# Product brief: recirculating water chiller

**Who needs it and why**
- Workshops and laboratories that run lasers or process tools need a steady flow of cool, clean water.
- Most have no cooling water on site, so the heat must go into the room air.

**Cooling and water**
- Removes at least 9 kW with 15 °C water in a 25 °C room.
- Set temperature 10 to 22 °C, held within 1 K while the load moves between half and full.
- Keeps running in 35 °C rooms; less cooling is accepted there.
- At least 25 l/min, with 2.4 bar between supply and return.
- If the user shuts the process valves, at least 15 l/min keeps moving inside.
- Stores at least 50 litres. Water may hold 30% glycol.

**Size and handling**
- At most 1,250 mm long and 1,550 mm high, over all knobs and fittings.
- Rolls through a 900 mm door and over sills, full.
- Empty mass at most 210 kg.

**Must fit**
- User's hoses: ISO 228 G1 female ports.
- Supply: 400 V, three phases, 32 A five-pole IEC 60309 outlet.
- Standard 10 inch filter cartridge.

**Safety and service**
- EN 378 and EN 60204-1.
- No finger reaches a moving fan, even with a side open.
- The electrical compartment can't be opened while switched on.
- Side covers, tank cover and filter come off without undoing a pipe.

**Business**
- 400 a year; middle-priced.
- We are a refrigeration equipment builder with assembly and brazing, and the usual suppliers of castings, cut and formed sheet, electronics, foam, machined parts, mouldings, tube and catalogue components.

---

## Heat, water and the half-load problem

I size for 10 kW. At 29 l/min the water then warms by 10,000 / (0.483 × 4,186) = 4.9 K. With the compressor's 3.2 kW, about 13 kW goes to the air. An estimated 4,300 m³/h of air warms by about 9 K.

Half load is harder than full load. The tank holds about 61 litres to its overflow, or 255 kJ/K. With 5 kW too much cooling, the water crosses the permitted 2 K band in 102 s. A compressor that simply switches on and off would start about 18 times an hour.

| Choice | Taken | Alternative, and why it loses |
|---|---|---|
| Part load | Pulsed hot gas into the evaporator | On/off: 18 starts an hour wear a hermetic motor |
| Air path | In at the front, out through the roof | Fan in the rear wall: above the tank's lid and the 150 mm it needs to lift, only about 440 mm of wall are left for a 500 mm fan |
| Condenser | Flat multiport tubes, 22 mm deep | Three rows of round tubes at 22 mm: 66 mm deep, 44 mm more, with only 38 mm free to the terminal box of a compressor that rocks |
| Pump | Four stages, 92 mm impellers | One stage: head goes with diameter squared, so 184 mm, too big for an axis 90 mm above the deck |
| Tank | Polyethylene, 5 mm, about 4 kg | Stainless, 1.5 mm: about 11 kg, on a tight mass limit |

## Packing a tank, a compressor and an air duct into one cabinet

The cabinet is 940 × 710 × 1,330 mm, with its deck 150 mm above the floor. The condenser closes the lower front, and the electrical box hangs above it. The compressor stands behind the condenser, the tank at the rear. The evaporator and pump take the filter side. The side openings are 786 and 632 mm wide between their lips, so the compressor is reached from one side and the filter from the other.

The base is a folded 3 mm tray with welded cross beams and castor channels. Filled, the machine may reach 272 kg. On a sill two castors on a diagonal may carry nearly all of it: about 136 kg each, against a rating of 150 kg. That leaves little for shocks. Stronger castors must take their place, rated for a sill's shock once that is worked out; they may add height and mass, and their pedals must still pass the 900 mm door.

The roof fan has 500 mm blades in a ring of 507 mm bore, a gap of 3.5 mm. The ring's rim stands in the roof's hole, which centres it. The slotted deck below guards the fan while a panel is off, and a rib stiffens it against a pushing hand.

## Keeping refrigerant in

The compressor sweeps 86 cm³ a turn (two 50 mm bores, 22 mm stroke). A plate evaporator chills the water. The expansion valve's limited charge caps the suction pressure when the water is warm.

The condenser is furnace brazed as one. In its 32 × 3 mm headers, the 46 bar test gives 4.6 × 14.5 / 3 = 22 MPa in plain tube and, with 2.4 mm slots every 10 mm, 22 / 0.76 = 29 MPa between them before the brazed tubes help. That is close to the yield of annealed 3003, so a burst test is due. At the relief valve's 32 bar it is 20 MPa, under two thirds of the guaranteed 35 MPa. A 2.5 mm wall would miss that, with 25 MPa. The 35 MPa is for cold metal: the value at the hot gas's temperature has to be worked out, and the wall thickened if it falls short. Copper pipes meet the aluminium at two screwed, O-ring-sealed flanges, which avoids torch brazing copper to aluminium.

No stop valve lies between the compressor and its high-pressure switch (28 bar) or relief valve (32 bar).

## When the user shuts the valves

A port block carries supply and return, with a sprung bypass between them. The spring gives 3.2 N/mm × 18 mm = 58 N on a 16 mm seat, so it lifts at 2.9 bar. The estimated working difference is 2.7 bar. Those 0.2 bar are too few to show that it stays shut in normal use: the spring's tolerance has to be worked out and the lift measured, and the preload raised if it leaks. A flow switch protects the evaporator, and a pressure switch stops a dry pump.

## A door that obeys the isolator

The isolator turns a hook behind a keeper on the box's floor. A stirrup on the door backs the hook, so that a pull on the door doesn't bend the spindle. The machine draws about 11 A, but the outlet protects only at 32 A, so the wiring ahead of the breakers is 4 mm².

## Pieces at 400 a year

This volume pays for simple forming tools, but hardly for injection moulds or press dies.

| Pieces | Material | Process and what it asks |
|---|---|---|
| Cabinet, box, brackets | Galvanised steel, 1.5 to 3 mm; side panels aluminium | Laser cut, bent; bend reliefs, open corners |
| Fan ring | Steel DC01, 1 mm | Spun; round, with a generous bell |
| Refrigerant pipes | Copper, 1 mm wall | Bent at two diameters; straight ends for sockets |
| Headers, coil channels | Aluminium 3003 | Cut, or cut and bent; close brazing gaps |
| Condenser stubs | Aluminium 6061 | Machined; holds threads after brazing |
| Pipe flanges | Brass | Turned |
| Tank | Polyethylene | Rotationally moulded; even wall, large radii |
| Tank sockets | Polyethylene | Turned, hot-gas welded |
| Tank lid | ABS, 3 mm | Thermoformed; draft |
| Port block | Acetal | Milled; straight crossing bores |
| User ports, poppet | Stainless 303 | Turned |
| Switch couplings, lock nuts, bypass cap | Brass | Turned |
| Spacers | Aluminium tube | Sawn |
| Insulation | Closed-cell foam | Cut flat, or sawn from tube |
| Fins, header plugs | Aluminium 3003 brazing sheet | Folded; cut |
| Compressor mount sleeves | Free-cutting steel | Turned |
| Bypass spring | Stainless spring wire | Coiled |
| Overflow pipe | Polyethylene tube | Sawn |
| Controller fascia | Acrylic, 3 mm | Laser cut |
| Controller board | FR4 | Etched, assembled |

I buy the compressor, evaporator, pump, fan, flat tube, valves, sensors, filter, hoses, switchgear, castors, latches and fasteners. Each carries its maker's tooling and, where needed, approvals.

## Building from the deck up

1. Weld the base; fit nuts and castors.
2. Fit the front wall, condenser and wired electrical box.
3. Mount evaporator and compressor. Braze the pipework in a jig, then push it into six sockets that all face the rear. Braze the four at evaporator and compressor, and screw up the two flanges at the condenser.
4. Test with nitrogen, then insulate.
5. Fit pump, lower hoses and tank; then the rear wall with its port block, and the filter.
6. Test the water side for leaks before the cuffs close over the hose clips.
7. Bolt on the roof with its fan. Draw in the cables and hang the control door.
8. Evacuate and charge; fit grille and panels, and run.

## Check against the brief

| Target | Verdict |
|---|---|
| 9 kW | Sized for 10 kW; to be tested |
| 10 to 22 °C, within 1 K | Range 9 to 25 °C; steadiness to be tested |
| 35 °C room | Meant for 40 °C; to be tested |
| 25 l/min, 2.4 bar | Pump rated 29 l/min at 3.1 bar, about 2.7 bar left at the ports; to be tested |
| 15 l/min with valves shut | Estimate 18 l/min at 3.3 bar; to be tested |
| 50 litres | Met: about 61 |
| 1,250 mm long | Met: about 1,120 from a castor pedal swung forward to the port elbows |
| 1,550 mm high | Met: about 1,380 over the fan's cable |
| 900 mm door | Met with the cord laid on the roof: 739 over its gland, about 820 where it bends away. A castor pedal turned sideways makes it about 890, but the pedals trail in line while rolling |
| Sills, full | Missed: about 136 kg on a castor rated 150 kg. The sill's shock has to be worked out to choose stronger ones; shocks and rolling to be tested on them |
| 210 kg empty | About 205 kg by the sum of the pieces, and about 272 kg full, with 61 litres in the tank, 2 kg of oil and about 4 litres in evaporator, filter and hoses. That is 2 over my budget of 270: mass must come off, or the budget rise with the castors' rating. Steel side panels would make it about 219 kg empty; those of 1.5 mm aluminium weigh about 8 kg instead of 22, at a higher price: 219 - 22 + 8 = 205. The 5 kg in hand must cover the stronger castors; to be weighed with them on |
| G1 ports, 32 A plug, 10 inch cartridge | Met |
| Glycol | Wetted materials chosen for 30%; to be tested |
| Fan guarding | Met at the roof fan: gaps of 5.8 mm above, and 7.9 mm beside the motor, where the blades lie over 30 mm down; 6 mm below. Met at the pump by bars in the mouth of its motor's fan cowl, which would otherwise lie open toward the ribs, by about 35 mm at the corners. They leave gaps of 4 mm, too narrow for a 12 mm test finger; to be tested with one, and for the motor's cooling |
| Locked electrical door | Met by the hook; the terminals ahead of the isolator stay live until the plug is pulled. Their openings, 6 mm at most, keep a 12 mm test finger out, and warning signs mark them on the rail and beside the isolator |
| EN 378, EN 60204-1 | Designed to both; to be tested |
| Covers and filter off, pipes undisturbed | Met: the panels unlatch, the tank's lid carries no pipe, and the filter's bowl needs about 16 mm to drop, with about 180 mm down to the lid's level |
| Middle price | Not costed; pieces and assembly have to be priced before release |

Trade-offs I accept:

- Both side panels must be on for cooling, or air bypasses the condenser.
- The drier is brazed in and must be cut out. Changing the compressor means recovering the charge.
- About 8 litres lie below the tank's outlet and must be sucked out.

Still open:

- With 25 °C water in 40 °C air, the head pressure is estimated at 27 bar, only 1 bar under the switch. It has to be measured; if the switch trips, the condenser must grow or the expansion valve's pressure cap come down.
- The electrical box may reach 58 °C in 40 °C air. What its switchgear, power supply and wiring may still carry there has to be worked out; if too little, the box needs cooling or larger gear.

## Castors too near their limit

The model that follows still has the 150 kg castors. They hold up its release.

design.py (build123d, millimetres) builds the pieces and their assembly, and ends with product, the parts list, where each made piece names the folder of its shop programs. Its other words: bodies: what moves as one, the first standing still; joins: how the copies of a body hold; joints: a tree, each at 0 in the pose drawn; stops: copies that meet at the end of a range; loops: pins that close a linkage; springs: their two ends; cables: drawn only; order: each copy with the way it comes from, and how far; show: about six seconds of the product at work; carries: the load of its use; yearly: how many are made in a year; spec: the ratings, loads, sizes and flows of such a product; drives: what moves each axis; tools: tool points with their payload; harnesses: wires and cables with their ends, holds and runs, cut to length; fills: oil, gas, sand, potting or vacuum in a vessel, not drawn. Part 1 of 9:

FILE: design.py
"""The controls and the air inlet face -x, the water ports +x; the service side is -y, the filter door +y."""
import math

from build123d import *
from build123d.topology import SkipClean


PX, NX, PY, NY, UP, DOWN = (1, 0, 0), (-1, 0, 0), (0, 1, 0), (0, -1, 0), (0, 0, 1), (0, 0, -1)
CUT = Mode.SUBTRACT


def polar(radius, angle, z=0, about=(0, 0)):
    return (about[0] + radius * math.cos(math.radians(angle)), about[1] + radius * math.sin(math.radians(angle)), z)


def corners(a, b, about=(0, 0)):
    return [(about[0] + i * a / 2, about[1] + k * b / 2) for i in (-1, 1) for k in (-1, 1)]


# Holes and threads
CLEAR_M5, CLEAR_M6, CLEAR_M8, CLEAR_M12, CLEAR_M16, CLEAR_M22, CLEAR_M25, CLEAR_G14 = 5.5, 7, 9, 13, 16.5, 22.5, 25.5, 13.5
CLINCH_M6, STUD_HOLE, STANDOFF_HOLE, RIVET_HOLE, GROMMET_HOLE, CLEAR_SCREW, PILOT = 8.7, 6, 4.2, 4.2, 12, 4.8, 3.2
G1, G1_PITCH, G1_CORE, G1_DEPTH = 33.25, 2.309, 31, 14  # ISO 228 G1
G1_TAPPED, G1_ROOT, G1_RELIEF, MOUTH_CHAMFER, HEX_LAND = 19, 29.5, 4, 0.5, 0.25  # the tap's lead of two pitches ends beyond the spigot
G1_GASKET, G1_SHOULDER = (39, 30, 2), 1.6  # a flat gasket under the shoulder of each parallel spigot, squeezed by a fifth
# The other male water threads are tapers (ISO 7-1 R), which seal in the thread with PTFE cord and can be turned to face their line
G12, G12_PITCH, G12_CORE = 20.96, 1.814, 19  # ISO 228 G1/2
G38, G38_PITCH = 16.66, 1.337  # ISO 228 G3/8
G14, G14_PITCH = 13.16, 1.337  # ISO 228 G1/4
G18, G18_PITCH, G18_CORE, G18_DEPTH = 9.73, 0.907, 8.8, 9  # ISO 228 G1/8
NPT14, NPT14_PITCH = 13.72, 1.411  # ASME B1.20.1, 1/4-18 NPT, taper
FLARE, FLARE_PITCH, FLARE_SPAN, FLARE_CONE = 11.11, 1.27, (-1, 6.5), ((4.6, 8), (2.4, 10.2))  # SAE J513, 1/4 inch flare, 7/16-20 UNF
WASHER_T = 1.6  # ISO 7089 M6
SOCKET, BRAZE_GAP = 10, 0.1  # EN 1254-1 capillary sockets

# Cabinet
LENGTH, WIDTH, TOP = 940, 710, 1330
END, SIDE = LENGTH / 2, WIDTH / 2
SHEET, PANEL_T, BRACKET_T, STAND_T, BASE_T, CORNER_GAP = 1.5, 1.5, 2, 3, 3, 0.4
CASTOR_H, BASE_H = 105, 45
DECK = CASTOR_H + BASE_H
INNER = END - SHEET
WALL_H = TOP - SHEET - DECK
ROOF_H, ROOF_LAP, LINTEL_H = 25, 4, 42
NEAR_BAY, FAR_BAY, REBATE, LIP = 411, 334, 22, 18  # half widths of the two side openings, and the step that takes a panel
NEAR_TABS, FAR_TABS, TAB_W, PANEL_DEEP = (-235, 235), (-233, 188), 50, 21.5
NEAR_TAB_L, FAR_TAB_L = 9, 15
PANEL_H = TOP - ROOF_H - 2 - DECK
LATCH_Z, LATCH_IN, LATCH_GRIP, GRIP_Z, GRIP_HOLE = 1108, 44, 24, 765, (84, 32)
CAM_T, CAM_W, CAM_REACH, CAM_CORNER, CAM_SQUARE = 3, 20, 40, 3, 8.2
CAM_RAMP, RAMP_ANGLE = 2, 20
BEAM_X, BEAM_W, BEAM_H, BEAM_RIVET_Z = 188, 72, 35, 129
BEAM_NOTCH, SPANNER_HOLE = (64, 24), 24
TAB_SLOT, WALL_FOOT, ROOF_TAB, ROOF_TAB_X, LINTEL_FLAT = (TAB_W + 6, 5), (640, 26), (42, 23), -28, 20
POST_LAP, WALL_SHORT = 22, 3  # a wide post laps behind its end wall, whose edge stops at the bend
WALL_BOLTS = [(END - 17, y) for y in (-305, -100, 100, 305)]
ROOF_BOLTS = [(x, s * (SIDE - 13)) for x in (432, 455) for s in (-1, 1)]
SPARE_HOLES = [(-357, -219), (-322, -205), (-166, -221), (-132, -188), (-84, -211), (-84, -271), (-294, 302), (-129, 310)]
CASTORS = corners(868, 620)
CASTOR_TURNS = (-48, 20, -6, 215)
CASTOR_TRAIL, WHEEL_D, WHEEL_W, PEDAL_PIVOT, PEDAL_SWING = 40, 80, 32, (44, 0, -24), 15
FORK_GAP, FORK_T, PEDAL_T = WHEEL_W + 4, 2.5, 2
AXLE = (CASTOR_TRAIL, 0, WHEEL_D / 2 - CASTOR_H)
INLET_Y, INLET_Z, INLET_W, INLET_H = -14, 529, 520, 680  # air inlet
GRILLE, GRILLE_SLOT, GRILLE_PITCH, GRILLE_SLOTS = (INLET_W + 30, INLET_H + 32, 6), (74, 9), (80, 14), (6, 46)
GRILLE_SCREWS, MESH_SCREWS = corners(400, INLET_H + 16), corners(INLET_W - 22, 400)

# Condenser: flat multiport tubes and folded fins, two passes; 12.9 m2 give off 14 kW at 20 K over the air
COIL_X, HEADER_Y, HEADER_D, HEADER_WALL = -444, (INLET_Y - 280, INLET_Y + 280), 32, 3  # round: 22 MPa of hoop stress at the test pressure of 46 bar
COIL_Z, COIL_DEEP, TUBES, TUBE_H, FIN_H, FIN_T, FIN_PITCH, FIN_WALLS = 175, 22, 70, 2.3, 7.7, 0.1, 1.1, 480
TUBE_PITCH, FIRST_TUBE, TUBE_L = TUBE_H + FIN_H, COIL_Z + FIN_H + TUBE_H / 2, HEADER_Y[1] - HEADER_Y[0] - 8
TUBE_PORT, TUBE_PORTS = (1.5, 1.5, 0.4), [(1.9 * k, 0) for k in range(-5, 6)]
COIL_TOP = COIL_Z + TUBES * TUBE_PITCH + FIN_H
HEADER_Z, HEADER_TOPS, BAFFLE_Z = 160, (952, 898), 377
PLUG_H, PLUG_IN, STUB_D, STUB_FACE = 4, 5, 45, 25
GAS_STUB, LIQUID_STUB = (13, 10), (9, 11.5)  # the bore, and the back's distance from the header's axis: the saddle laps 7.6 all round the hole, and the test pressure loads its braze by under 1 N/mm2
PLUG_Z = [(*baffle, HEADER_Z + PLUG_IN, top - PLUG_IN - PLUG_H) for top, baffle in zip(HEADER_TOPS, ([BAFFLE_Z], []))]
STUB_PILOT, STUB_SEAL, STUB_SCREWS, PIPE_FLANGE_T = 7, (1.6, 2.8), [(0, -16.5), (0, 16.5)], 6  # the seal's room for an O-ring of 2: across, deep
GAS_Z, LIQUID_Z, STUB_END = 928, FIRST_TUBE + 15.5 * TUBE_PITCH, COIL_X + STUB_FACE  # the liquid leaves midway between two tubes
HEADER_PORTS = [(LIQUID_Z, LIQUID_STUB[0]), (GAS_Z, GAS_STUB[0])]
CHANNEL_SCREWS, CHANNEL_LEG, CHANNEL_HOLE_Z = (-255, 0, 255), 20, 12
EYE_R, EYE_PAST = 23, 10  # a channel's open eye reaches 257 degrees round its header, and keeps the core within the furnace's 600
CHANNEL_SCREW_Z = (COIL_Z - CHANNEL_HOLE_Z, COIL_TOP + CHANNEL_HOLE_Z)

# Fan
FAN = (53, 0)
FAN_D, FAN_GAP, BLADES, BLADE_PITCH, BLADE_Z, HUB_D = 500, 3.5, 7, 22, -25, 142
BLADE_CAMBER, LEADING_EDGE, TRAILING_EDGE = 250, ((50, 30), (160, 32), (255, 56)), ((255, -42), (160, -48), (50, -28))
FAN_DECK, FAN_DECK_Z, DECK_SLOT, DECK_WEB, SLOTTED_R, SPACER_TUBE = (650, 570, 18), 1277, 6, 3, 264, (12, 8)
DECK_RIB = (20, 18, 620)
FAN_BOLTS = [polar(300, a)[:2] for a in range(45, 360, 90)]
FAN_BOLT_HOLE, RING_PLAY = 6.5, 0.5  # close holes, and the ring's rim in the roof's hole, keep the fan within 1.3 of the ring's middle
MOTOR_BOLTS = [polar(45, a)[:2] for a in range(0, 360, 90)]
GUARD_RISE, ROTOR_DROP, FAN_BEARINGS, FAN_LEAD = 26, 37, (7, -32), (FAN[0] - 290, 185)

# Compressor: hermetic, two cylinders, 86 cm3 a turn
COMPRESSOR = (-234, -100)
SHELL_R, SHELL_T, SHELL_FLOOR, SHELL_SEAM, SHELL_TOP = 143, 3.5, 16, 120, 410
CROWN_H, SHOULDER_R, BULGE_ANGLE, BULGE_W, BULGE_OUT, BULGE_Z, BULGE_BLEND = 42, 42, 204, 116, 4, (245, 392), 20
FOOT_R, FOOT_ANGLES, FOOT_Z, FOOT_W, FOOT_T = 165, range(-79, 281, 120), 14, 34, 4
MOUNT_D, MOUNT_NECK, MOUNT_H, MOUNT_FLANGE, MOUNT_BORE, MOUNT_SHANK, MOUNT_COLLAR = 32, 19, FOOT_Z + 10, 2, 8.5, 10.9, 22
BORE, STROKE, ROD_LENGTH, CYLINDER_Z = 50, 22, 62, (100, 160)
DISCHARGE_PORT, SUCTION_PORT, TERMINAL_ANGLE = (193, 115, 150), (180, 68, 300), 138  # radius, angle, height
TERMINAL_Z, TERMINAL_PINS = 270, [polar(8, a)[:2] for a in (90, 210, 330)]
HEAD_Z, HEAD_BOLTS, VALVE_PLATE_T, REED_T = sum(CYLINDER_Z) / 2, [(y, z) for y in (-28.5, 28.5) for z in (-56, 0, 56)], 5, 0.3
GASKET, STATOR_Z, STATOR_H, HEAD_PORT = 0.5, 240, 95, (13, 15)
VALVE_PORTS = corners(26, CYLINDER_Z[1] - CYLINDER_Z[0])  # two for suction, then two for discharge
HEATER_ANGLE, HEATER_Z, HEATER_FACE, LUG_ANGLE = -108, 38, 146, -101
OIL_GLASS, OIL_BOSS_D, OIL_BOSS_FACE, OIL_GLASS_D, OIL_WINDOW = (198, 56), 40, 152, 28, (20, 2, 6)  # angle and height; the window: diameter, from, to
CHARGING_PORT = (55, 190)  # angle, height
SPRING_SPOTS = [polar(100, a) for a in (60, 180, 300)]
COMPRESSOR_FEET = [polar(FOOT_R, a, about=COMPRESSOR)[:2] for a in FOOT_ANGLES]

# Evaporator: 40 brazed plates
EVAP_X, EVAP_Y, EVAP_Z = -256, 251, 715
EVAP_W, EVAP_H, EVAP_DEEP, EVAP_R, EVAP_NECK, EVAP_PORTS, FOAM = 119, 526, 94, 23, 14, (72, 480), 10
PLATES, PLATE_T, PLATE_PITCH = 40, 0.4, 2.25
EVAP_STUDS, EVAP_TIES = (-100, 140), (552, 757)
WATER_NECK, GAS_NECK, STUD_FOOT = 40, 28, 20
GAS_Y, WATER_Y = EVAP_Y - EVAP_PORTS[0] / 2, EVAP_Y + EVAP_PORTS[0] / 2
LOW_PORT, HIGH_PORT = EVAP_Z - EVAP_PORTS[1] / 2, EVAP_Z + EVAP_PORTS[1] / 2
EVAP_MOUTH = EVAP_X + EVAP_NECK
TIE_T, TIE_W = 1.5, 7.5
STAND_X = EVAP_X - EVAP_DEEP - FOAM - TIE_T
STAND_W, STAND_LEG, STAND_H, STAND_FOOT, STAND_VENT = 136, 38, EVAP_Z + EVAP_STUDS[1] + 30 - DECK, (110, 34), 90
STAND_BOLTS = [(STAND_X - 19, EVAP_Y + y) for y in (-40, 40)]
STAY_W, STAY_TAB, STAY_SCREW = 32, 26, (-22, STAND_H - 16)

# Tank
TANK = (187, -40)
TANK_R, TANK_T, TANK_H, RIM_R = 210, 5, 560, 246
TANK_Z = DECK + FOAM
FLOOR_BEADS, BEAD_H = (65, 145), 10  # rings that stiffen the floor
JACKET_R, JACKET_H = TANK_R + FOAM, 520
LID_R, LID_T, LID_SKIRT, RIB_L, RIB_W, RIB_H, RIB_DRAFT, RIB_ANGLE = 250, 3, 27, 460, 40, 13, 25, 19
TAPE_ANGLES, UPRIGHT_ANGLES, UPRIGHT_R, UPRIGHT_W, TANK_TIES = (-33, 135), (-57, 123), 236, 58, (320, 612)
UPRIGHT_H, UPRIGHT_FOOT, UPRIGHT_HOLES = 500, (6, 36), [(22, -17), (22, 17)]
TIE_SLOT, TIE_SLOT_R, TAPE_NOTCH = (3, 12), JACKET_R + 2, (5, 60)
CHOCK_ANGLES, CHOCK_W, CHOCK_H = (52, 213), 80, 70
TANK_PORT_X, TANK_PORT_Y = 240, 148
LEVEL_ANGLE, LEVEL_Z, LEVEL_DROP, LEVEL_REACH, FLOAT_TRAVEL = -120, 657, 330, 50, 14
JACKET_SEAM, FOAM_GAP, TAPE_W, TAPE_T, FOOT_TAPE_H, SEAM_LAP = -114, 0.5, 50, 2, 28, 8
OVERFLOW_Z, OVERFLOW_D, SOCKET_D, LEVEL_HOLE = 640, 20, 45, CLEAR_M16
SIGHT_ANGLE, SIGHT_Z, SIGHT_REACH, SIGHT_LEG, SIGHT_D = 37, (215, 640), 27, 22, 10  # the level tube
BULKHEAD_COLLAR, BULKHEAD_SAG = 1.5, 0.25  # the collar squeezes its washer by a quarter, less what the round wall falls away
BLEED_ANGLE, BLEED_Z, GAUGE_TUBE, DRAIN_TUBE = 150, 540, 6, 10  # the filter's bleed ends in the tank, under water

# Pump: four stages; its own z runs from the motor flange to the suction
PUMP = (-103, 232, 240)
MOTOR_W, MOTOR_SHELL, MOTOR_BORE, MOTOR_FRONT, MOTOR_BACK, MOTOR_BEARINGS = 178, 146, 136, -14, -207, (-16, -200)
MOTOR_FINS, MOTOR_FIN_PITCH, MOTOR_FIN_T, MOTOR_FIN_CROWN, EARTH_BOSS_AT = 9, 11.7, 2.5, 0.25, -150  # fins on top and on each side; the outer ones are shorter
COWL_W, COWL_CORNER, COWL_T, COWL_END, COWL_GAP = 176, 36, 1.5, -244, (4, 5.5)  # the gaps between the bars in its mouth: width, pitch
MOTOR_FOOT, MOTOR_FOOT_AT, MOTOR_FOOT_T, FOOT_SLOT, FOOT_SLOT_X, FOOT_SLOTS = (176, 153, 5), 104.5, 3, (17, 8, 3.9), 70, (43, 67, 143, 167)
MOTOR_BOX, MOTOR_BOX_AT, MOTOR_BOX_Z, MOTOR_BOX_T, BOX_PLUGS = (102, 120, 12), (28, 145), (47, 80, 107), 3, ((63, -130), (63, -170))  # its foot, the lid's seam, its top
RATING_PAD, RATING_PLATE = 80, (30, 45, 2)
STATOR_SPAN, ROTOR_R, END_TURNS = (-132, -72), 36.5, 24
STAGES, STAGE_PITCH, FIRST_STAGE, IMPELLER_D, EYE_D, CHAMBER_D, SHAFT_D = 4, 20, 36, 92, 38, 102, 12
IMPELLER_HUB, CHAMBER_WALL, CASING_BORE, CASING_CORE, PASSAGE_D = 18, 3, 112, 111, 28
DISC_T, VANE_T, VANE_ROOT, IMPELLER_VANES, IMPELLER_H, GUIDE_VANES, GUIDE_H = 2, 2, 0.8, (-70, 6), 7.5, (-45, 5), 10.5  # vanes: sweep and number
KEY_W, KEY_GROOVE, KEY_ANGLES, CAGE_WINDOW = 5, 5.4, range(45, 360, 90), (16, 14, 6)
MOTOR_SPIGOT, PLATE_SPIGOT, SEAT_D, SEAT_H, SHAFT_HOLE, RECESS, WEEP_D = (88, 3), CASING_BORE - 0.1, 26, 7, 18, 9, 5
CASING_D, CASING_END, SUCTION_END, OUTLET_AT, OUTLET_H = 120, 110, 140, 80, 90
PUMP_FLANGE, FLANGE_CORNER, FLANGE_T, FLANGE_HOLE, PUMP_SCREWS = 140, 32, 10, 6.6, corners(96, 96)
PUMP_TAPS, TAP_H = [(44, 90)], CASING_D / 2 + FOAM  # for the gauge: place along the axis, angle
PUMP_DRAIN, PUMP_SEAM = (0, -42), -90
PUMP_BOLTS = [(PUMP[0] - FOOT_SLOTS[k], PUMP[1] + s * FOOT_SLOT_X) for k, s in ((1, 1), (1, -1), (2, -1))]

# Filter and water fittings
FILTER = (187, 268, 1200)
FILTER_PORT, FILTER_TOP, FILTER_SCREWS, FILTER_TAPS = 60, 28, corners(42, 44), [(34, 0), (-34, 0)]
RAIL_Z, RAIL_W, RAIL_H, RAIL_SCREW_X = 1230, 122, 20, FAR_BAY - 9
RAIL_Y = SIDE - REBATE - SHEET - RAIL_W / 2
RAIL_SCREW_DROP, RAIL_BRACKET, RAIL_OPENING = 11, (25, 38, RAIL_W - 14), 20
TAP_CUFF = (28, 15.1, 24)  # outside, bore and length of the lagging on the filter's two tappings
HOSE_BORE, HOSE_D, SLEEVE_D, CUFF_D, FITTING_D = 25, 33, 56, 66, 42
CUFF_BORE, BAND_Z, BAND_W, BAND_T = 52, 23, 9, 0.7
ELBOW, TAIL_HEX, TAIL_END, CUFF_L, VALVE_L, STRAINER_L, COUPLING_L = 34, 8, 38, 44, 70, 80, 40
PORT_Z, SUPPLY_Y, RETURN_Y = 265, 250, 150
TAIL_FLATS, TAIL_BORE, BARBS, BARB_ROOT, BARB_CREST, BARB_LAND, BARB_CONE = 41, 20, (17, 24, 31), 24.4, 26, 1.5, 4
COUPLING_FLATS, COUPLING_NECK, COUPLING_BORE, COUPLING_TAPPED = 40, 26, 24, 20
SENSOR_L, SENSOR_AT, TAPPING_AT, FLOW_HEAD, STUB_LAGGING = 74, 34, 26, 55, (42, 62)
# A coupling that carries a switch is turned upright, half a turn at most from where it is drawn, and is then locked by a nut, which squeezes the gasket
AIM_DEPTH, AIM_GROOVE, AIM_LAND, AIM_SHOULDER, AIM_O_RING = 12, (9.5, 9.5 + G1_RELIEF), 34.1, 18, (29, 3)
AIM_NUT_THREAD, AIM_NUT_END, AIM_SKIRT, AIM_GASKET = 8, 16, 34.3, (39, 33.3, 2)
BLOCK_DEEP, BLOCK_L, BLOCK_H, BLOCK_TAPPED, RETURN_DEPTH = 70, 170, 80, 17, 49
BYPASS_BORE, BYPASS_SEAT, SEAT_BORE, BYPASS_END, BYPASS_LIFT = 22.5, 90, 16, 128, 6
CAP_FLATS, CAP_HEAD, CAP_THREAD, CAP_PITCH, CAP_LENGTH, CAP_RELIEF, CAP_SEAL = 32, 8, 24, 1.5, 14, (22, 3), 25.2
POPPET_HEAD, POPPET_NOSE, POPPET_BORE, POPPET_HOLE = 5, 16, 12, 6
# 3.2 N/mm in stainless wire, 58 N as fitted: the bypass is shut at the working 2.7 bar across it, lifts at 2.9, opens at 3 and passes 18 l/min at 3.3
SPRING_WIRE, SPRING_D, SPRING_COILS, SPRING_FREE, SPRING_L = 1.8, 16, 10, 54, 36
SPRING_SEAT = BYPASS_SEAT - POPPET_HEAD - SPRING_L
BLOCK_X, BLOCK_Y = INNER - BLOCK_DEEP / 2, (SUPPLY_Y + RETURN_Y) / 2
BLOCK_BOLTS = corners(BLOCK_L - 18, BLOCK_H - 18)  # right through, with washers and lock nuts
DRAIN = (150, 190)  # y, z
FERRULE_L, REDUCER_L, QUICK_L, STEM_ELBOW = 46, 30, 52, (35, 20)
TUBE_SEAT, DRAIN_STEM, UNION_GRIP = 5, 26, 14

# Gauges and electrics
GAUGE_Y, GAUGE_Z, GAUGE_D, BEZEL_D = (288, 203), 1130, 63, 68  # EN 837-1, size 63
BOX_Y, BOX_Z, BOX_W, BOX_H, BOX_DEEP = -50, 1110, 420, 410, 188
BOX_X, BOX_FLOOR = BOX_DEEP / 2 - INNER, BOX_Z - BOX_H / 2
BOX_RIM, BOX_FLANGE, BOX_SCREWS = 14, (BOX_H - 30, 18), corners(BOX_W - 20, 330)
# One gland for each cable, under its terminals, in a rear and a front row
GLAND_REAR, GLAND_FRONT, GLAND_Y, GLAND_PITCH, GLAND_HOLE = -312, -342, -178, 28, 12.5
GLAND_ROWS = {name: (x, GLAND_Y + k * GLAND_PITCH) for x, row in ((GLAND_REAR, ("heater", "level", "low", "flow", "frost")), (GLAND_FRONT, ("transmitter", "Pt100", "high", "water")))
              for k, name in enumerate(row)}
M12_GLANDS = {name: at for name, at in GLAND_ROWS.items() if name != "heater"} | {"solenoid": (GLAND_REAR, -38), "base": (GLAND_FRONT, 90), "roof": (GLAND_FRONT, 122)}
M16_GLANDS = {"compressor": (GLAND_FRONT, -10), "pump": (GLAND_FRONT, 30), "fan": (GLAND_REAR, 30), "heater": GLAND_ROWS["heater"]}
BOX_MAINS = (-335, -215)
BOX_HANGER_Z = 1241  # a hole for the paint line's hook, above the earth stud
POST_GLAND_X, MAINS_Z, SPARE_GLAND_Z = -439, 404, 472
DOOR_W, DOOR_H, DOOR_DEEP, DOOR_GAP, HINGE_Z, HINGE_RISE = 376, 372, 19, 2, (-110, 110), 5
DOOR_WINDOW, GASKET_W, GASKET_T = (DOOR_W - 16, DOOR_H - 16), 12, 5
HOOK_DEEP, HOOK_REACH, HOOK_LAP, HOOK_PLAY, KEEPER_FOOT, KEEPER_L = 64, 92, 12, 1, 20, 60
STIRRUP_W, STIRRUP_LEG, STIRRUP_AT, STIRRUP_PLAY = 16, 26, (-16, -67), 0.6
CONTROLLER, ISOLATOR, LAMPS, DOOR_LATCH = (0, 75), (0, -100), [(-125, -100), (-75, -100)], (-153, 0)  # the isolator's hook swings clear of the looms
ISOLATOR_SCREWS, ISOLATOR_SEAT = corners(36, 36), 2.5  # through plate and door into the body: they take the switching torque
STOP, STOP_TRAVEL, STOP_DEEP = (-118, 95), 4, 44
# The two door looms leave one bracket on the box's side; the control loom climbs to the door and the power loom drops to it
LOOM_D, LOOM_START, LOOM_ANGLE, LOOM_APART = 14, (179, 124), 50, 13
LOOM_BRACKET, LOOM_SLOT = (68, 24, 8), (5, 7)  # width, foot and how far it reaches past the ties
TIE_POST, TIE_POST_D, TIE_TUNNEL, EARTH_STUD_L = 34, 14, (6, 2.5, 2), 16  # the tunnel: wide, high, the bridge over it
DOOR_POSTS = [(163, 135, 60), (80, 150, 190), (-70, 140, 200), (163, -135, -60), (75, -152, 170), (-75, -35, -115)]  # x, y and the loom's heading
FLOOR_POSTS = [((GLAND_REAR + GLAND_FRONT) / 2, y) for y in (10, 62)]  # under the box, between the rows of glands
TIE_MOUNT, MOUNT_SCREW_AT, MOUNT_SEAT = 7, 12, 2  # height, and its screw's place and seat
BOX_MOUNTS = [(-415, z) for z in (950, 1095, 1240)]  # x, z
STAND_TIES, STAND_TIE_X, STAND_BRIDGE, STAND_SLOT = (705, 560, 415, 270), STAND_X - 22, 8, (4, 7)  # pairs of slots for cable ties in the stand's flange
MAINS_CORE, COMPRESSOR_CABLE, PUMP_CABLE, FAN_CABLE, SENSOR_CABLE = 4.4, 10, 8, 7.5, 5  # outside diameters
LEVEL_BOOT, HEATER_END = (2 * SENSOR_CABLE, 14, 34), HEATER_FACE + 10  # where the leads come out: the level switch's boot (diameter, from, to), the heater's neck
SHELL_GLAND, SHELL_EARTH, TAB_END, LID_SEAM = SHELL_R + 20, (24, -14, SHELL_R + 12), SHELL_R + 20, SHELL_R + 35.5  # in the compressor's terminal box
ISOLATOR_BODY, ISOLATOR_POLES, ISOLATOR_CLAMP, PANEL_POLES, LAMP_DEEP = (52, 60, 4), (-14, 0, 14), -42, (-4.5, 4.5), 40  # where the wires enter
PIN_D, EARTH_PIN_D, PIN_CIRCLE, PIN_ANGLES, PIN_SEAT = 6, 8, 30, (72, 144, 216, 288, 0), 88  # of the mains plug, earth last
BOARD, BOARD_T, BOARD_CORNER, BOARD_GAP, DISPLAY, KEYS = (130, 90), 1.6, 2, 12, (72, 26), (-33, -11, 11, 33)
BOARD_HOLE, BOARD_HOLES = 3.2, [(x, y) for x in (-60, 0, 60) for y in (-40, 40)]
BOARD_PLUGS = {"supply": (47, 36), "coils": (23, 36), "switches": (-23, 36), "sensors": (-56, 0), "lamps": (-22, -36), "water": (22, -36)}
DISPLAY_UP, KEYS_DOWN, FASCIA_T = 12, 20, 3
GEAR_PLATE, GEAR_BOLTS, GEAR_GAP, DIN_Z, DIN_L = (350, 350), corners(326, 326), 10, (82, -72), 340
DUCT_Z, DUCT_L, DUCT_W, DUCT_H, DUCT_PITCH = (160, 3, -145), 300, 25, 60, 10
# Rail devices: width, height, depth, poles, and the width of a pole's wire entry; a breaker has two push-in clamps to a pole
BREAKER, CONTACTOR, SMALL_BREAKER, RELAY = (45, 90, 78, 3, 4.4), (45, 78, 88, 4, 6), (18, 84, 72, 1, 8), (22.5, 84, 72, 3, 4)
SUPPLY_UNIT, SPEED_UNIT, END_BRACKET = (54, 90, 60, 4, 4), (54, 90, 70, 5, 4), (6, 44, 36, 1, 0)
TERMINAL, HEAVY_TERMINAL, RAIL_PLAY = (5, 48, 46, 1, 3.8), (6, 48, 46, 1, 4.8), 0.2
ENTRY_H, ENTRY_DEEP, ENTRY_DROP, TWIN_CLAMP = 6, 9, 12, 2.6  # the entries lie so far under the shoulder
COIL_CLAMPS, BRIDGE_PIN, BRIDGE_DEEP = [(-11.25, 20), (11.25, 20)], (2, 3), 12  # A1 and A2 on a contactor's lower tier; a plug-in bridge's pins
BREAKER_PITCH, BUSBAR = BREAKER[0] + RAIL_PLAY, (134, 10, 16)  # the comb that feeds the three breakers
# Earth studs in box, door, base and roof
BOX_EARTH, DOOR_EARTH, BASE_EARTH, ROOF_EARTH = (-385, 961), (62, -70), (-350, 140), (-420, 235)
TOOTHED_T, LUG_T = 0.7, 0.8

# Refrigerant lines
DISCHARGE_D, CONDENSATE_D, LIQUID_D, INJECTION_D, SUCTION_D, BYPASS_D, EQUALISER_D = 18, 16, 12, 16, 22, 10, 6
PIPE_WALL, PIPE_BEND, BRANCH_D = 1, 2, 6.5  # the bend's centre-line radius is in diameters
SADDLE_L, SADDLE_T, SADDLE_FLARE, ACCESS_STEM, ACCESS_BORE = 22, 1.5, 6, 10, 3.5  # the access fittings' feet lap their pipes by 7 walls all round the hole
RECEIVER, RECEIVER_D, RECEIVER_H, RECEIVER_OUT = (-34, -283), 76, 243, (-50, 238)
RUN_X, RUN_Z, TEE_Y, TEE_GAP, CONDENSATE_Z = -277, 727, -218, 12, 346
ABSORBER, ABSORBER_Z = (-240, 117), (440, 690)
BYPASS_X, SOLENOID_Y, SOLENOID_L, PLUNGER_LIFT = -192, -30, 100, 3
DRIER_X, DRIER_Y, DRIER_D, DRIER_L = -70, 22, 54, 170  # 17 clear of the compressor, which rocks on its mounts
SHELF_Y, SHELF_L, SHELF_CLIP, SHELF_BRIDGE, SHELF_SLOT = DRIER_Y + 32, 36, 21, 28, (12, 4)  # the drier's bracket
RISER_Y, GLASS_Z, GLASS_L = 140, 410, 70
RELIEF_Z, RELIEF_BOSS, RELIEF_THREAD = 175, 10, 13  # on the back of the receiver
EXPANSION = (-98, GAS_Y, 591)
CROSS_X, CROSS_RISE, CLIP_X, CLIP_DROP = -290, 33, -401, 13
SUCTION_X, SUCTION_DROP_Y, SUCTION_BEND, LOW_SWITCH_Y, EQUALISER_ANGLE = -87, 0, PIPE_BEND * SUCTION_D, 120, 52
BULB_LAGGING_D, BULB_LAGGING_PAST, SUCTION_SLEEVE_D = 50, 48, 35  # the thick lagging runs on past the first corner
DISCHARGE_ELBOW = Vector(polar(*DISCHARGE_PORT, about=COMPRESSOR)) + (0, 0, DECK)
SUCTION_ELBOW = Vector(polar(*SUCTION_PORT, about=COMPRESSOR)) + (0, 0, DECK)
COMPRESSOR_PIPE = [DISCHARGE_ELBOW + (14, 0, 0), (ABSORBER[0], DISCHARGE_ELBOW.Y, DISCHARGE_ELBOW.Z), (*ABSORBER, 385), (*ABSORBER, ABSORBER_Z[0] + SOCKET)]
DISCHARGE_PIPE = [(RUN_X, TEE_Y + TEE_GAP, RUN_Z), (RUN_X, TEE_Y + 52, RUN_Z), (*ABSORBER, RUN_Z), (*ABSORBER, ABSORBER_Z[1] - 2 * SOCKET)]
SERVICE_PORT = Vector(DISCHARGE_PIPE[1]) + (Vector(DISCHARGE_PIPE[2]) - DISCHARGE_PIPE[1]).normalized() * 90
HOT_GAS_PIPE = [(STUB_END - STUB_PILOT, HEADER_Y[0], GAS_Z), (RUN_X, HEADER_Y[0], GAS_Z), (RUN_X, HEADER_Y[0], RUN_Z), (RUN_X, TEE_Y - TEE_GAP, RUN_Z)]
BYPASS_INLET = [(RUN_X + TEE_GAP, TEE_Y, RUN_Z), (BYPASS_X, TEE_Y, RUN_Z), (BYPASS_X, SOLENOID_Y - SOLENOID_L / 2 + SOCKET, RUN_Z)]
BYPASS_OUTLET = [(BYPASS_X, SOLENOID_Y + SOLENOID_L / 2 - SOCKET, RUN_Z), (BYPASS_X, 105, RUN_Z), (BYPASS_X, GAS_Y, 560), (BYPASS_X, GAS_Y, LOW_PORT + TEE_GAP)]
CONDENSATE_PIPE = [(STUB_END - STUB_PILOT, HEADER_Y[0], LIQUID_Z), (-382, HEADER_Y[0], LIQUID_Z), (-325, RECEIVER[1], CONDENSATE_Z), (RECEIVER[0] - 75, RECEIVER[1], CONDENSATE_Z)]
SERVICE_CROSS = (CROSS_X, RECEIVER[1], CONDENSATE_Z)
RECEIVER_PIPE = [(x, y, RECEIVER_OUT[1]) for x, y in ((RECEIVER[0] + RECEIVER_OUT[0], RECEIVER[1] + 10), (RECEIVER[0] + RECEIVER_OUT[0], -210), (DRIER_X, -150), (DRIER_X, DRIER_Y - DRIER_L / 2 + SOCKET))]
DRIER_PIPE = [(DRIER_X, DRIER_Y + DRIER_L / 2 - SOCKET, RECEIVER_OUT[1]), (DRIER_X, RISER_Y, RECEIVER_OUT[1]), (DRIER_X, RISER_Y, GLASS_Z - GLASS_L / 2 + SOCKET)]
LIQUID_PIPE = [(DRIER_X, RISER_Y, GLASS_Z + GLASS_L / 2 - SOCKET), (DRIER_X, RISER_Y, 480), (EXPANSION[0], RISER_Y, EXPANSION[2]), (EXPANSION[0], GAS_Y - 28, EXPANSION[2])]
INJECTION_PIPE = [(EXPANSION[0], GAS_Y, EXPANSION[2] - 25), (EXPANSION[0], GAS_Y, LOW_PORT), (BYPASS_X + TEE_GAP, GAS_Y, LOW_PORT)]
EVAPORATOR_INLET = [(BYPASS_X - TEE_GAP, GAS_Y, LOW_PORT), (EVAP_MOUTH - SOCKET, GAS_Y, LOW_PORT)]
SUCTION_PIPE = [(EVAP_MOUTH - SOCKET, GAS_Y, HIGH_PORT), (SUCTION_X, GAS_Y, HIGH_PORT), (SUCTION_X, SUCTION_DROP_Y, HIGH_PORT), (-76, SUCTION_ELBOW.Y, SUCTION_ELBOW.Z), SUCTION_ELBOW + (14, 0, 0)]
SWITCH_FOOT, EQUALISER_FOOT = Vector(SUCTION_X, LOW_SWITCH_Y, HIGH_PORT), Vector(polar(SUCTION_BEND, EQUALISER_ANGLE, HIGH_PORT, (SUCTION_X - SUCTION_BEND, GAS_Y - SUCTION_BEND)))
SUCTION_BRANCHES = [(EQUALISER_FOOT, EQUALISER_D + BRAZE_GAP), (SWITCH_FOOT, BRANCH_D)]
EQUALISER_PIPE = [(EXPANSION[0] - 20, GAS_Y + 12, EXPANSION[2]), (-180, GAS_Y + 12, EXPANSION[2]), (-185, 184, 996), (EQUALISER_FOOT.X, EQUALISER_FOOT.Y, 996), EQUALISER_FOOT + (0, 0, 8)]
BULB_X, BULB_D, BULB_L, STRAP_T, STRAP_W = -200, 10, 50, 0.5, 12

# Water hoses, from the hexagon of one tail to the other's
VALVE_X = FILTER[0] + FILTER_PORT + ELBOW
RETURN_HOSE = [(BLOCK_X, RETURN_Y, PORT_Z + BLOCK_H / 2 + TAIL_HEX), (BLOCK_X, RETURN_Y, 420), (322, 268, 560), (VALVE_X, FILTER[1], 900), (VALVE_X, FILTER[1], FILTER[2] - ELBOW - VALVE_L - TAIL_HEX)]
FILTER_HOSE = [(FILTER[0] - FILTER_PORT - TAIL_HEX, *FILTER[1:]), (40, *FILTER[1:]), (EVAP_MOUTH + ELBOW, WATER_Y, FILTER[2]), (EVAP_MOUTH + ELBOW, WATER_Y, HIGH_PORT + ELBOW + TAIL_HEX)]
CHILLED_HOSE = [(EVAP_MOUTH + SENSOR_L + TAIL_HEX, WATER_Y, LOW_PORT), (TANK_PORT_X - ELBOW - TAIL_HEX, WATER_Y, LOW_PORT)]
PUMP_HOSE = [(PUMP[0] + SUCTION_END + TAIL_HEX, *PUMP[1:]), (TANK_PORT_X - ELBOW - TAIL_HEX, *PUMP[1:])]
PUMP_ELBOW = (PUMP[0] + OUTLET_AT, PUMP[1], PUMP[2] + OUTLET_H + ELBOW)
SUPPLY_HOSE = [(PUMP_ELBOW[0] + ELBOW + SENSOR_L + TAIL_HEX, *PUMP_ELBOW[1:]), (195, *PUMP_ELBOW[1:]), (315, SUPPLY_Y, PORT_Z), (INNER - BLOCK_DEEP - TAIL_HEX, SUPPLY_Y, PORT_Z)]
HOSE_BEND, FILTER_BEND = 100, 160

# Where leads and hoses are tied together
TANK_RUN = [(-243, -262, 637), (-176, -269, 611), (-106, -275, 602)]  # the sag of the cables to the tank
PROCESS_RUN, PROCESS_D = [(605, 90, 430), (645, 50, 370), (780, 0, 245), (955, -30, 140), (1200, -75, 70)], 30
PROCESS_ARCHES = [[(550, 228, 445), (580, 160, 485), (618, 92, 448)], [(572, 122, 418)]]
PROCESS_LOOPS = [[(1365, -205), (1400, -390), (1310, -530)], [(1400, -180), (1455, -410), (1390, -650), (1260, -718)]]
PROCESS_ENDS, PROCESS_ANGLE = [(1065, -500), (1000, -660)], -15
HANK, HANK_R, CORD_D = (-506, -466, 279), 112, 15
CAPILLARY_RUN = [Vector(EQUALISER_PIPE[1]) + (Vector(EQUALISER_PIPE[2]) - EQUALISER_PIPE[1]) * share for share in (0.08, 0.2, 0.45, 0.73, 0.92)]


# Features that many pieces share

def outline(*points):
    """A closed outline through (x, y) or (x, y, corner radius)."""
    with BuildSketch() as sketch:
        with BuildLine():
            Polyline(*[p[:2] for p in points], close=True)
        make_face()
        for p in points:
            if len(p) > 2:
                fillet(sketch.vertices().sort_by_distance((*p[:2], 0))[0], p[2])
    return sketch.sketch


def folded(t, *line):
    """The section of a sheet that lies to the left of the line, bent to an inside radius of one thickness."""
    points = [Vector(p) for p in line]
    lefts = [(b - a).normalized().rotate(Axis.Z, 90) for a, b in zip(points, points[1:])]
    face, back = [], []
    for p, before, after in zip(points, [lefts[0], *lefts], [*lefts, lefts[-1]]):
        q, turn = p + (before + after) * (t / (1 + before.dot(after))), before.cross(after).Z
        on_face, on_back = ((), ()) if abs(turn) < 1e-6 else ((2 * t,), (t,)) if turn > 0 else ((t,), (2 * t,))
        face.append((p.X, p.Y, *on_face))
        back.append((q.X, q.Y, *on_back))
    return outline(*face, *back[::-1])


def prism(sketch, plane, start, end, mode=Mode.ADD):
    extrude(plane.offset(start) * sketch, end - start, dir=plane.z_dir, mode=mode)


def circles(d, spots=((0, 0),), bore=0):
    with BuildSketch() as sketch:
        with Locations(*[s[:2] for s in spots]):
            Circle(d / 2)
            if bore:
                Circle(bore / 2, mode=CUT)
    return sketch.sketch


def oblongs(w, h, r=0, spots=((0, 0),)):
    with BuildSketch() as sketch:
        with Locations(*spots):
            RectangleRounded(w, h, r) if r else Rectangle(w, h)
    return sketch.sketch


def holes(d, spots, plane=Plane.XY, start=-5, end=5):
    prism(circles(d, spots), plane, start, end, CUT)


def block(xs, ys, zs, r=0, mode=Mode.ADD):
    prism(oblongs(xs[1] - xs[0], ys[1] - ys[0], r, [(sum(xs) / 2, sum(ys) / 2)]), Plane.XY, *zs, mode)


def rod(d, a, b, mode=Mode.ADD):
    way = Vector(b) - Vector(a)
    prism(circles(d), Plane(a, z_dir=way), 0, way.length, mode)


def disc(d, start, end, plane=Plane.XY, bore=0, mode=Mode.ADD):
    prism(circles(d, bore=bore), plane, start, end, mode)


def hexagon(flats, start, end, plane=Plane.XY, mode=Mode.ADD):
    prism(outline(*[polar(flats / math.sqrt(3), a)[:2] for a in range(0, 360, 60)]), plane, start, end, mode)


def turned(*profile, plane=Plane.XY, mode=Mode.ADD):
    """Revolves (radius, height) or (radius, height, corner radius) about the plane's normal."""
    revolve(plane.location * (Plane.XZ * outline(*profile)), Axis(plane.origin, plane.z_dir), mode=mode)

def spanner_hexagon(flats, start, end, plane=Plane.XY):
    """With its corners chamfered at 30 degrees."""
    r = flats / 2 - HEX_LAND
    hexagon(flats, start, end, plane)
    for z, way in ((start, 1), (end, -1)):
        turned((r, z), (r + 5, z), (r + 5, z + way * 5 * math.tan(math.radians(30))), plane=plane, mode=CUT)


def g1_spigot(depth=G1_DEPTH, end=G1_SHOULDER):
    """ISO 228 G1 male in a port whose mouth is z = 0, with its lead-in and a relief that keeps the seal."""
    root, crest, relief = G1_ROOT / 2, G1 / 2, end - G1_RELIEF
    turned((0, -depth), (root, -depth), (crest, crest - root - depth), (crest, relief), (root, relief), (root, end), (0, end))


def g1_port(mouth, tapped_to=G1_TAPPED):
    """ISO 228 G1 female behind a plane."""
    r, core, drilled = G1 / 2, G1_CORE / 2, tapped_to + G1_RELIEF
    turned((0, 0), (r + MOUTH_CHAMFER, 0), (r, -MOUTH_CHAMFER), (r, -tapped_to), (core, -tapped_to), (core, -drilled), (0, -drilled), plane=mouth, mode=CUT)


def jacket(radius, start, end, seam, openings):
    """Foam that is cut flat and wrapped round; an opening is (angle, z, width, height)."""
    gap, far = math.degrees(FOAM_GAP / radius), radius + FOAM + 1
    with BuildPart() as p:
        revolve(Plane.XZ.rotated((0, 0, seam + gap / 2)) * oblongs(FOAM, end - start, 0, [(radius + FOAM / 2, (start + end) / 2)]), Axis.Z, 360 - gap)
        for a, z, width, height in openings:
            near = math.sqrt(radius**2 - (width / 2) ** 2) - 1
            for r in (near, far):
                with BuildSketch(radial(a, z).offset(r)):
                    Ellipse(width / 2 * r / near, height / 2)
            loft(mode=CUT)
    return p.part


def tray(length, width, depth, t, closed=False):
    """A sheet on z = 0 with four flanges folded up, and relieved corners; closed: the flanges run on until they lap."""
    for plane, span, run, short in ((Plane.XZ, length, width, t + CORNER_GAP), (Plane.YZ, width, length, 0)):
        prism(folded(t, (-span / 2, depth), (-span / 2, 0), (span / 2, 0), (span / 2, depth)), plane, 2 * t - run / 2, run / 2 - 2 * t)
        if closed:
            prism(oblongs(t, depth - 2 * t, 0, [(s * (span - t) / 2, depth / 2 + t) for s in (-1, 1)]), plane, short - run / 2, run / 2 - short)


def flange(edge, out, back, width, reach, t):
    """Folds a flange toward out from the middle of an edge, between two reliefs; the sheet runs on toward back."""
    plane = Plane(edge, x_dir=out, z_dir=Vector(out).cross(Vector(back)))
    prism(outline((0, 0), (t, 0), (t, 3 * t), (0, 3 * t)), plane, -width / 2 - 1.5 * t, width / 2 + 1.5 * t, CUT)
    prism(folded(t, (0, 3 * t), (0, 0), (reach, 0)), plane, -width / 2, width / 2)


def tube(route, d, bore, bend=0, short=(0, 0)):
    """A tube along a route, about the route's first point; short: what it leaves free at each end."""
    points = [Vector(p) - Vector(route[0]) for p in route]
    first, last = (points[1] - points[0]).normalized(), (points[-2] - points[-1]).normalized()
    points = [points[0] + first * short[0], *points[1:-1], points[-1] + last * short[1]]
    with BuildPart() as p:
        with BuildLine() as path:
            FilletPolyline(*points, radius=bend) if bend else Line(*points)
        sweep(Plane(points[0], z_dir=first) * circles(d, bore=bore), path.wire())
    return p.part


def ring(d, bore, length):
    with BuildPart() as p:
        disc(d, 0, length, bore=bore)
    return p.part


def radial(angle, z):
    return Plane((0, 0, z), x_dir=polar(1, angle + 90), z_dir=polar(1, angle))


def facing(origin, z_dir, x_dir=None):
    return Plane(origin, x_dir=x_dir, z_dir=z_dir).location


def spot(place, *point):
    return tuple((place * Pos(*point)).position)


def heading(place, way=UP):
    return tuple(Vector(spot(place, *way)) - place.position)


# Base and castors

UPRIGHTS = [Pos(polar(UPRIGHT_R, a, DECK, TANK)) * Rot(0, 0, a) for a in UPRIGHT_ANGLES]
CHOCKS = [Pos(polar(JACKET_R + TAPE_T + STAND_T, a, DECK, TANK)) * Rot(0, 0, a) for a in CHOCK_ANGLES]
SHELF = Pos(DRIER_X, SHELF_Y, DECK) * Rot(0, 0, 90)
UPRIGHT_BOLTS, CHOCK_BOLTS, SHELF_BOLTS = [[spot(place, *h)[:2] for place in places for h in UPRIGHT_HOLES] for places in (UPRIGHTS, CHOCKS, [SHELF])]
FRONT_BOLTS = [(-x, y) for x, y in WALL_BOLTS]
DECK_NUTS = FRONT_BOLTS + WALL_BOLTS + STAND_BOLTS + PUMP_BOLTS + UPRIGHT_BOLTS + CHOCK_BOLTS + SHELF_BOLTS
ALL_ROOF_BOLTS = [(s * x, y) for s in (-1, 1) for x, y in ROOF_BOLTS]


def make_base():
    with BuildPart() as p:
        tray(LENGTH, WIDTH, BASE_H, BASE_T, closed=True)
        mirror(about=Plane.XY, mode=Mode.REPLACE)
        holes(CLINCH_M6, DECK_NUTS)
        holes(STUD_HOLE, [BASE_EARTH])
        holes(CLEAR_M8, [*COMPRESSOR_FEET, RECEIVER, *SPARE_HOLES])
        slots = [(x, s * (SIDE - PANEL_DEEP + 0.6)) for s, tabs in ((-1, NEAR_TABS), (1, FAR_TABS)) for x in tabs]
        prism(oblongs(*TAB_SLOT, 0, slots), Plane.XY, -5, 5, CUT)
        holes(RIVET_HOLE, [(x, BEAM_RIVET_Z - DECK) for x in (-BEAM_X, BEAM_X)], Plane.XZ, -WIDTH, WIDTH)
    return p.part


def make_cross_beam():
    """Stitch welded under the deck, riveted through the base's sides"""
    with BuildPart() as p:
        tray(BEAM_W, WIDTH - 2 * BASE_T, BEAM_H, BRACKET_T)
        prism(oblongs(*BEAM_NOTCH, 0, [(-SIDE, BEAM_H), (SIDE, BEAM_H)]), Plane.YZ, -BEAM_W, BEAM_W, CUT)  # room for the panels' tabs
        holes(RIVET_HOLE, [(0, BEAM_RIVET_Z - DECK + BASE_T + BEAM_H)], Plane.XZ, -WIDTH, WIDTH)
        holes(SPANNER_HOLE, [(x + BEAM_X, y) for x, y in COMPRESSOR_FEET[:1]])
    return p.part


def make_castor_channel():
    """Welded to the deck, to its end and to both its sides, whose load it takes down to the castors"""
    half, high, end = END - BASE_T - CASTORS[-1][0], BASE_H - BASE_T, SIDE - BASE_T
    with BuildPart() as p:
        tray(2 * half, 2 * end, high - BASE_T, BASE_T)
        block((-half, BASE_T - half), (2 * BASE_T - end, end - 2 * BASE_T), (high - BASE_T, high))
        holes(CLEAR_M12, [(0, y) for _, y in CASTORS[:2]])
    return p.part


def make_castor_plate():
    with BuildPart() as p:
        disc(12, 0, 20)
        hexagon(55, -3, 0)
        turned((0, -3), (26, -3), (26, -8), (7, -8), (7, -14), (14, -14), (14, -17), (0, -17))
    return p.part


def make_castor_fork():
    inside, t = FORK_GAP / 2, FORK_T
    x, _, z = AXLE
    axle = Plane(AXLE, z_dir=PY)
    with BuildPart() as p:
        turned((7.1, -8), (29, -8, 3), (29, -14), (7.1, -14))
        block((15, 42), (-inside - t, inside + t), (-14, -11))
        cheek = outline((-20, -13), (x + 14, -13, 10), (x + 12, z - 11, 9), (x - 9, z - 11, 9), (-20, -26, 8))
        prism(cheek, Plane.XZ, inside, inside + t)
        prism(cheek, Plane.XZ, -inside - t, -inside)
        disc(8, -inside - 12, inside + t, axle)
        hexagon(13, inside + t, inside + 8, axle)
        hexagon(13, -inside - 9, -inside - t, axle)
        holes(5.1, [PEDAL_PIVOT[::2]], Plane.XZ, -30, 30)
    return p.part


def make_castor_wheel():
    r, w = WHEEL_D / 2, WHEEL_W / 2
    half = [(4.1, w + 1.8), (11, w + 1.8), (13, w - 2), (r - 10, w - 2), (r - 6, w), (r, w, 3)]
    with BuildPart() as p:
        turned(*half, *[(q[0], -q[1], *q[2:]) for q in half[::-1]])
    return p.part


def make_castor_pedal():
    """A channel astride the fork; the tongue that is lanced from its top comes down on the tread."""
    inside, t = FORK_GAP / 2 + FORK_T + 0.2, PEDAL_T
    x, z, _ = polar(WHEEL_D / 2 + t, 45)
    x, _, z = spot(Rot(0, -PEDAL_SWING, 0), *(Vector(AXLE) - PEDAL_PIVOT + (x, 0, z)))
    with BuildPart() as p:
        prism(outline((-8, -11, 5), (4, -11, 10), (56, 5), (56, 9), (-2, 17), (-8, 9, 3)), Plane.XZ, -inside - t, inside + t)
        prism(outline((-9, -12), (57, -12), (57, 9 - t), (-9, 18 - t)), Plane.XZ, -inside, inside, CUT)
        block((22, 46), (-11, 11), (0, 20), mode=CUT)
        prism(outline((54, 7.4), (58, 6), (73, 8), (73, 8 + t), (58, 6 + t), (54, 9)), Plane.XZ, -inside, inside)
        prism(outline((20, 13.5), (38, 6, 2), (x + 1, z - 1), (x - 0.5, z + 0.5), (34, 5.5), (19, 12.5)), Plane.XZ, -10, 10)
        prism(circles(2 * t, [(x, z)]), Plane.XZ, -10, 10)
        for side in (Plane.XZ, -Plane.XZ):
            turned((0, FORK_GAP / 2), (2.5, FORK_GAP / 2), (2.5, inside + t), (4, inside + t), (2.5, inside + t + 1.5), (0, inside + t + 1.5), plane=side)
    return p.part


# Cabinet

def roof_tab(s, corner=0):
    flange((ROOF_TAB_X, s * SIDE, WALL_H), (0, -s, 0), DOWN, *ROOF_TAB, SHEET)
    prism(oblongs(6 * SHEET, 6 * SHEET, 0, [(corner, s * SIDE)]), Plane.XY, WALL_H - 3 * SHEET, WALL_H, CUT)  # lets the corner's punch end short of the tab
    holes(CLINCH_M6, [(x - END, y) for x, y in ROOF_BOLTS if s * y > 0], Plane.XY.offset(WALL_H))


def end_wall():
    """One sheet that closes an end and is folded into the service side's narrow post. The outer face is x = 0, the cabinet lies toward -x."""
    near, step = NEAR_BAY - END, SIDE - REBATE
    prism(folded(SHEET, (near - LIP, -step), (near, -step), (near, -SIDE), (0, -SIDE), (0, SIDE - WALL_SHORT)), Plane.XY, 0, WALL_H)
    flange((0, 0, 0), NX, UP, *WALL_FOOT, SHEET)
    holes(CLEAR_M6, [(x - END, y) for x, y in WALL_BOLTS])
    roof_tab(-1)
    block((near, ROOF_TAB_X - ROOF_TAB[0] / 2), (-SIDE, 3 * SHEET - SIDE), (WALL_H - 3 * SHEET, WALL_H), mode=CUT)  # the step's punch ends short of the tab too


def make_rear_post():
    """The filter side's wide post, folded apart from its wall and spot welded to it every 100 along the lap"""
    far, step = FAR_BAY - END, SIDE - REBATE
    with BuildPart() as p:
        prism(folded(SHEET, (-SHEET, SIDE - POST_LAP), (-SHEET, SIDE), (far, SIDE), (far, step), (far - LIP, step)), Plane.XY, 0, WALL_H)
        roof_tab(1, -SHEET)
        holes(CLEAR_SCREW, [(RAIL_SCREW_X - END, RAIL_Z - RAIL_SCREW_DROP - DECK)], Plane.XZ.offset(-step))
    return p.part


def make_front_post():
    with BuildPart() as p:
        mirror(make_rear_post(), Plane.YZ)
    return p.part


def wall_holes(d, spots):
    holes(d, [(y, z - DECK) for y, z in spots], Plane.YZ)


HINGE_Y = BOX_Y - DOOR_W / 2 - DOOR_GAP / 2
HINGE_HOLES = [(30, -13), (30, 13)]
CONDENSER_SCREWS = [(INLET_Y + y, z) for z in CHANNEL_SCREW_Z for y in CHANNEL_SCREWS]


def make_front_wall():
    with BuildPart() as p:
        end_wall()
        mirror(about=Plane.YZ, mode=Mode.REPLACE)
        prism(oblongs(INLET_W, INLET_H, 5, [(INLET_Y, INLET_Z - DECK)]), Plane.YZ, -5, 5, CUT)
        prism(oblongs(DOOR_W + 2 * DOOR_GAP, DOOR_H + 2 * DOOR_GAP, 2, [(BOX_Y, BOX_Z - DECK)]), Plane.YZ, -5, 5, CUT)
        wall_holes(GAUGE_D + 0.5, [(y, GAUGE_Z) for y in GAUGE_Y])
        wall_holes(CLEAR_SCREW, CONDENSER_SCREWS + [(BOX_Y + y, BOX_Z + z) for y, z in BOX_SCREWS])
        wall_holes(PILOT, [(INLET_Y + y, INLET_Z + z) for y, z in GRILLE_SCREWS] + [(HINGE_Y - a, BOX_Z + z + b) for z in HINGE_Z for a, b in HINGE_HOLES])
        holes(CLEAR_M25, [(POST_GLAND_X + END, MAINS_Z - DECK)], Plane.XZ.offset(SIDE))
        holes(CLEAR_M16, [(POST_GLAND_X + END, SPARE_GLAND_Z - DECK)], Plane.XZ.offset(SIDE))
        holes(CLEAR_SCREW, [(CLIP_X + END, GAS_Z - CLIP_DROP - DECK)], Plane.XZ.offset(SIDE - REBATE))
    return p.part


def make_rear_wall():
    with BuildPart() as p:
        end_wall()
        wall_holes(FITTING_D + 8, [(SUPPLY_Y, PORT_Z), (RETURN_Y, PORT_Z)])
        wall_holes(CLEAR_M6, [(BLOCK_Y + y, PORT_Z + z) for y, z in BLOCK_BOLTS])
        wall_holes(CLEAR_M16, [DRAIN])
        wall_holes(22, [(TANK[1], OVERFLOW_Z)])
        holes(CLEAR_SCREW, [(NEAR_BAY - 9 - END, RAIL_Z - 8 - DECK)], Plane.XZ.offset(SIDE - REBATE))
    return p.part


def make_roof():
    with BuildPart() as p:
        tray(LENGTH + 2 * ROOF_LAP, WIDTH + 2 * ROOF_LAP, ROOF_H, SHEET, closed=True)
        mirror(about=Plane.XY, mode=Mode.REPLACE)
        holes(2 * (RING_R + RING_T + RING_PLAY), [FAN])
        holes(CLEAR_M6, ALL_ROOF_BOLTS)
        holes(FAN_BOLT_HOLE, [(FAN[0] + x, y) for x, y in FAN_BOLTS])
        holes(GROMMET_HOLE, [FAN_LEAD])
        holes(STUD_HOLE, [ROOF_EARTH])
    return p.part


def angle(flat, leg, length, t=SHEET):
    """An angle along x: its top face lies on z = 0 toward +y, its leg hangs at y = 0."""
    with BuildPart() as p:
        prism(folded(t, (flat, 0), (0, 0), (0, -leg)), Plane.YZ, -length / 2, length / 2)
    return p.part
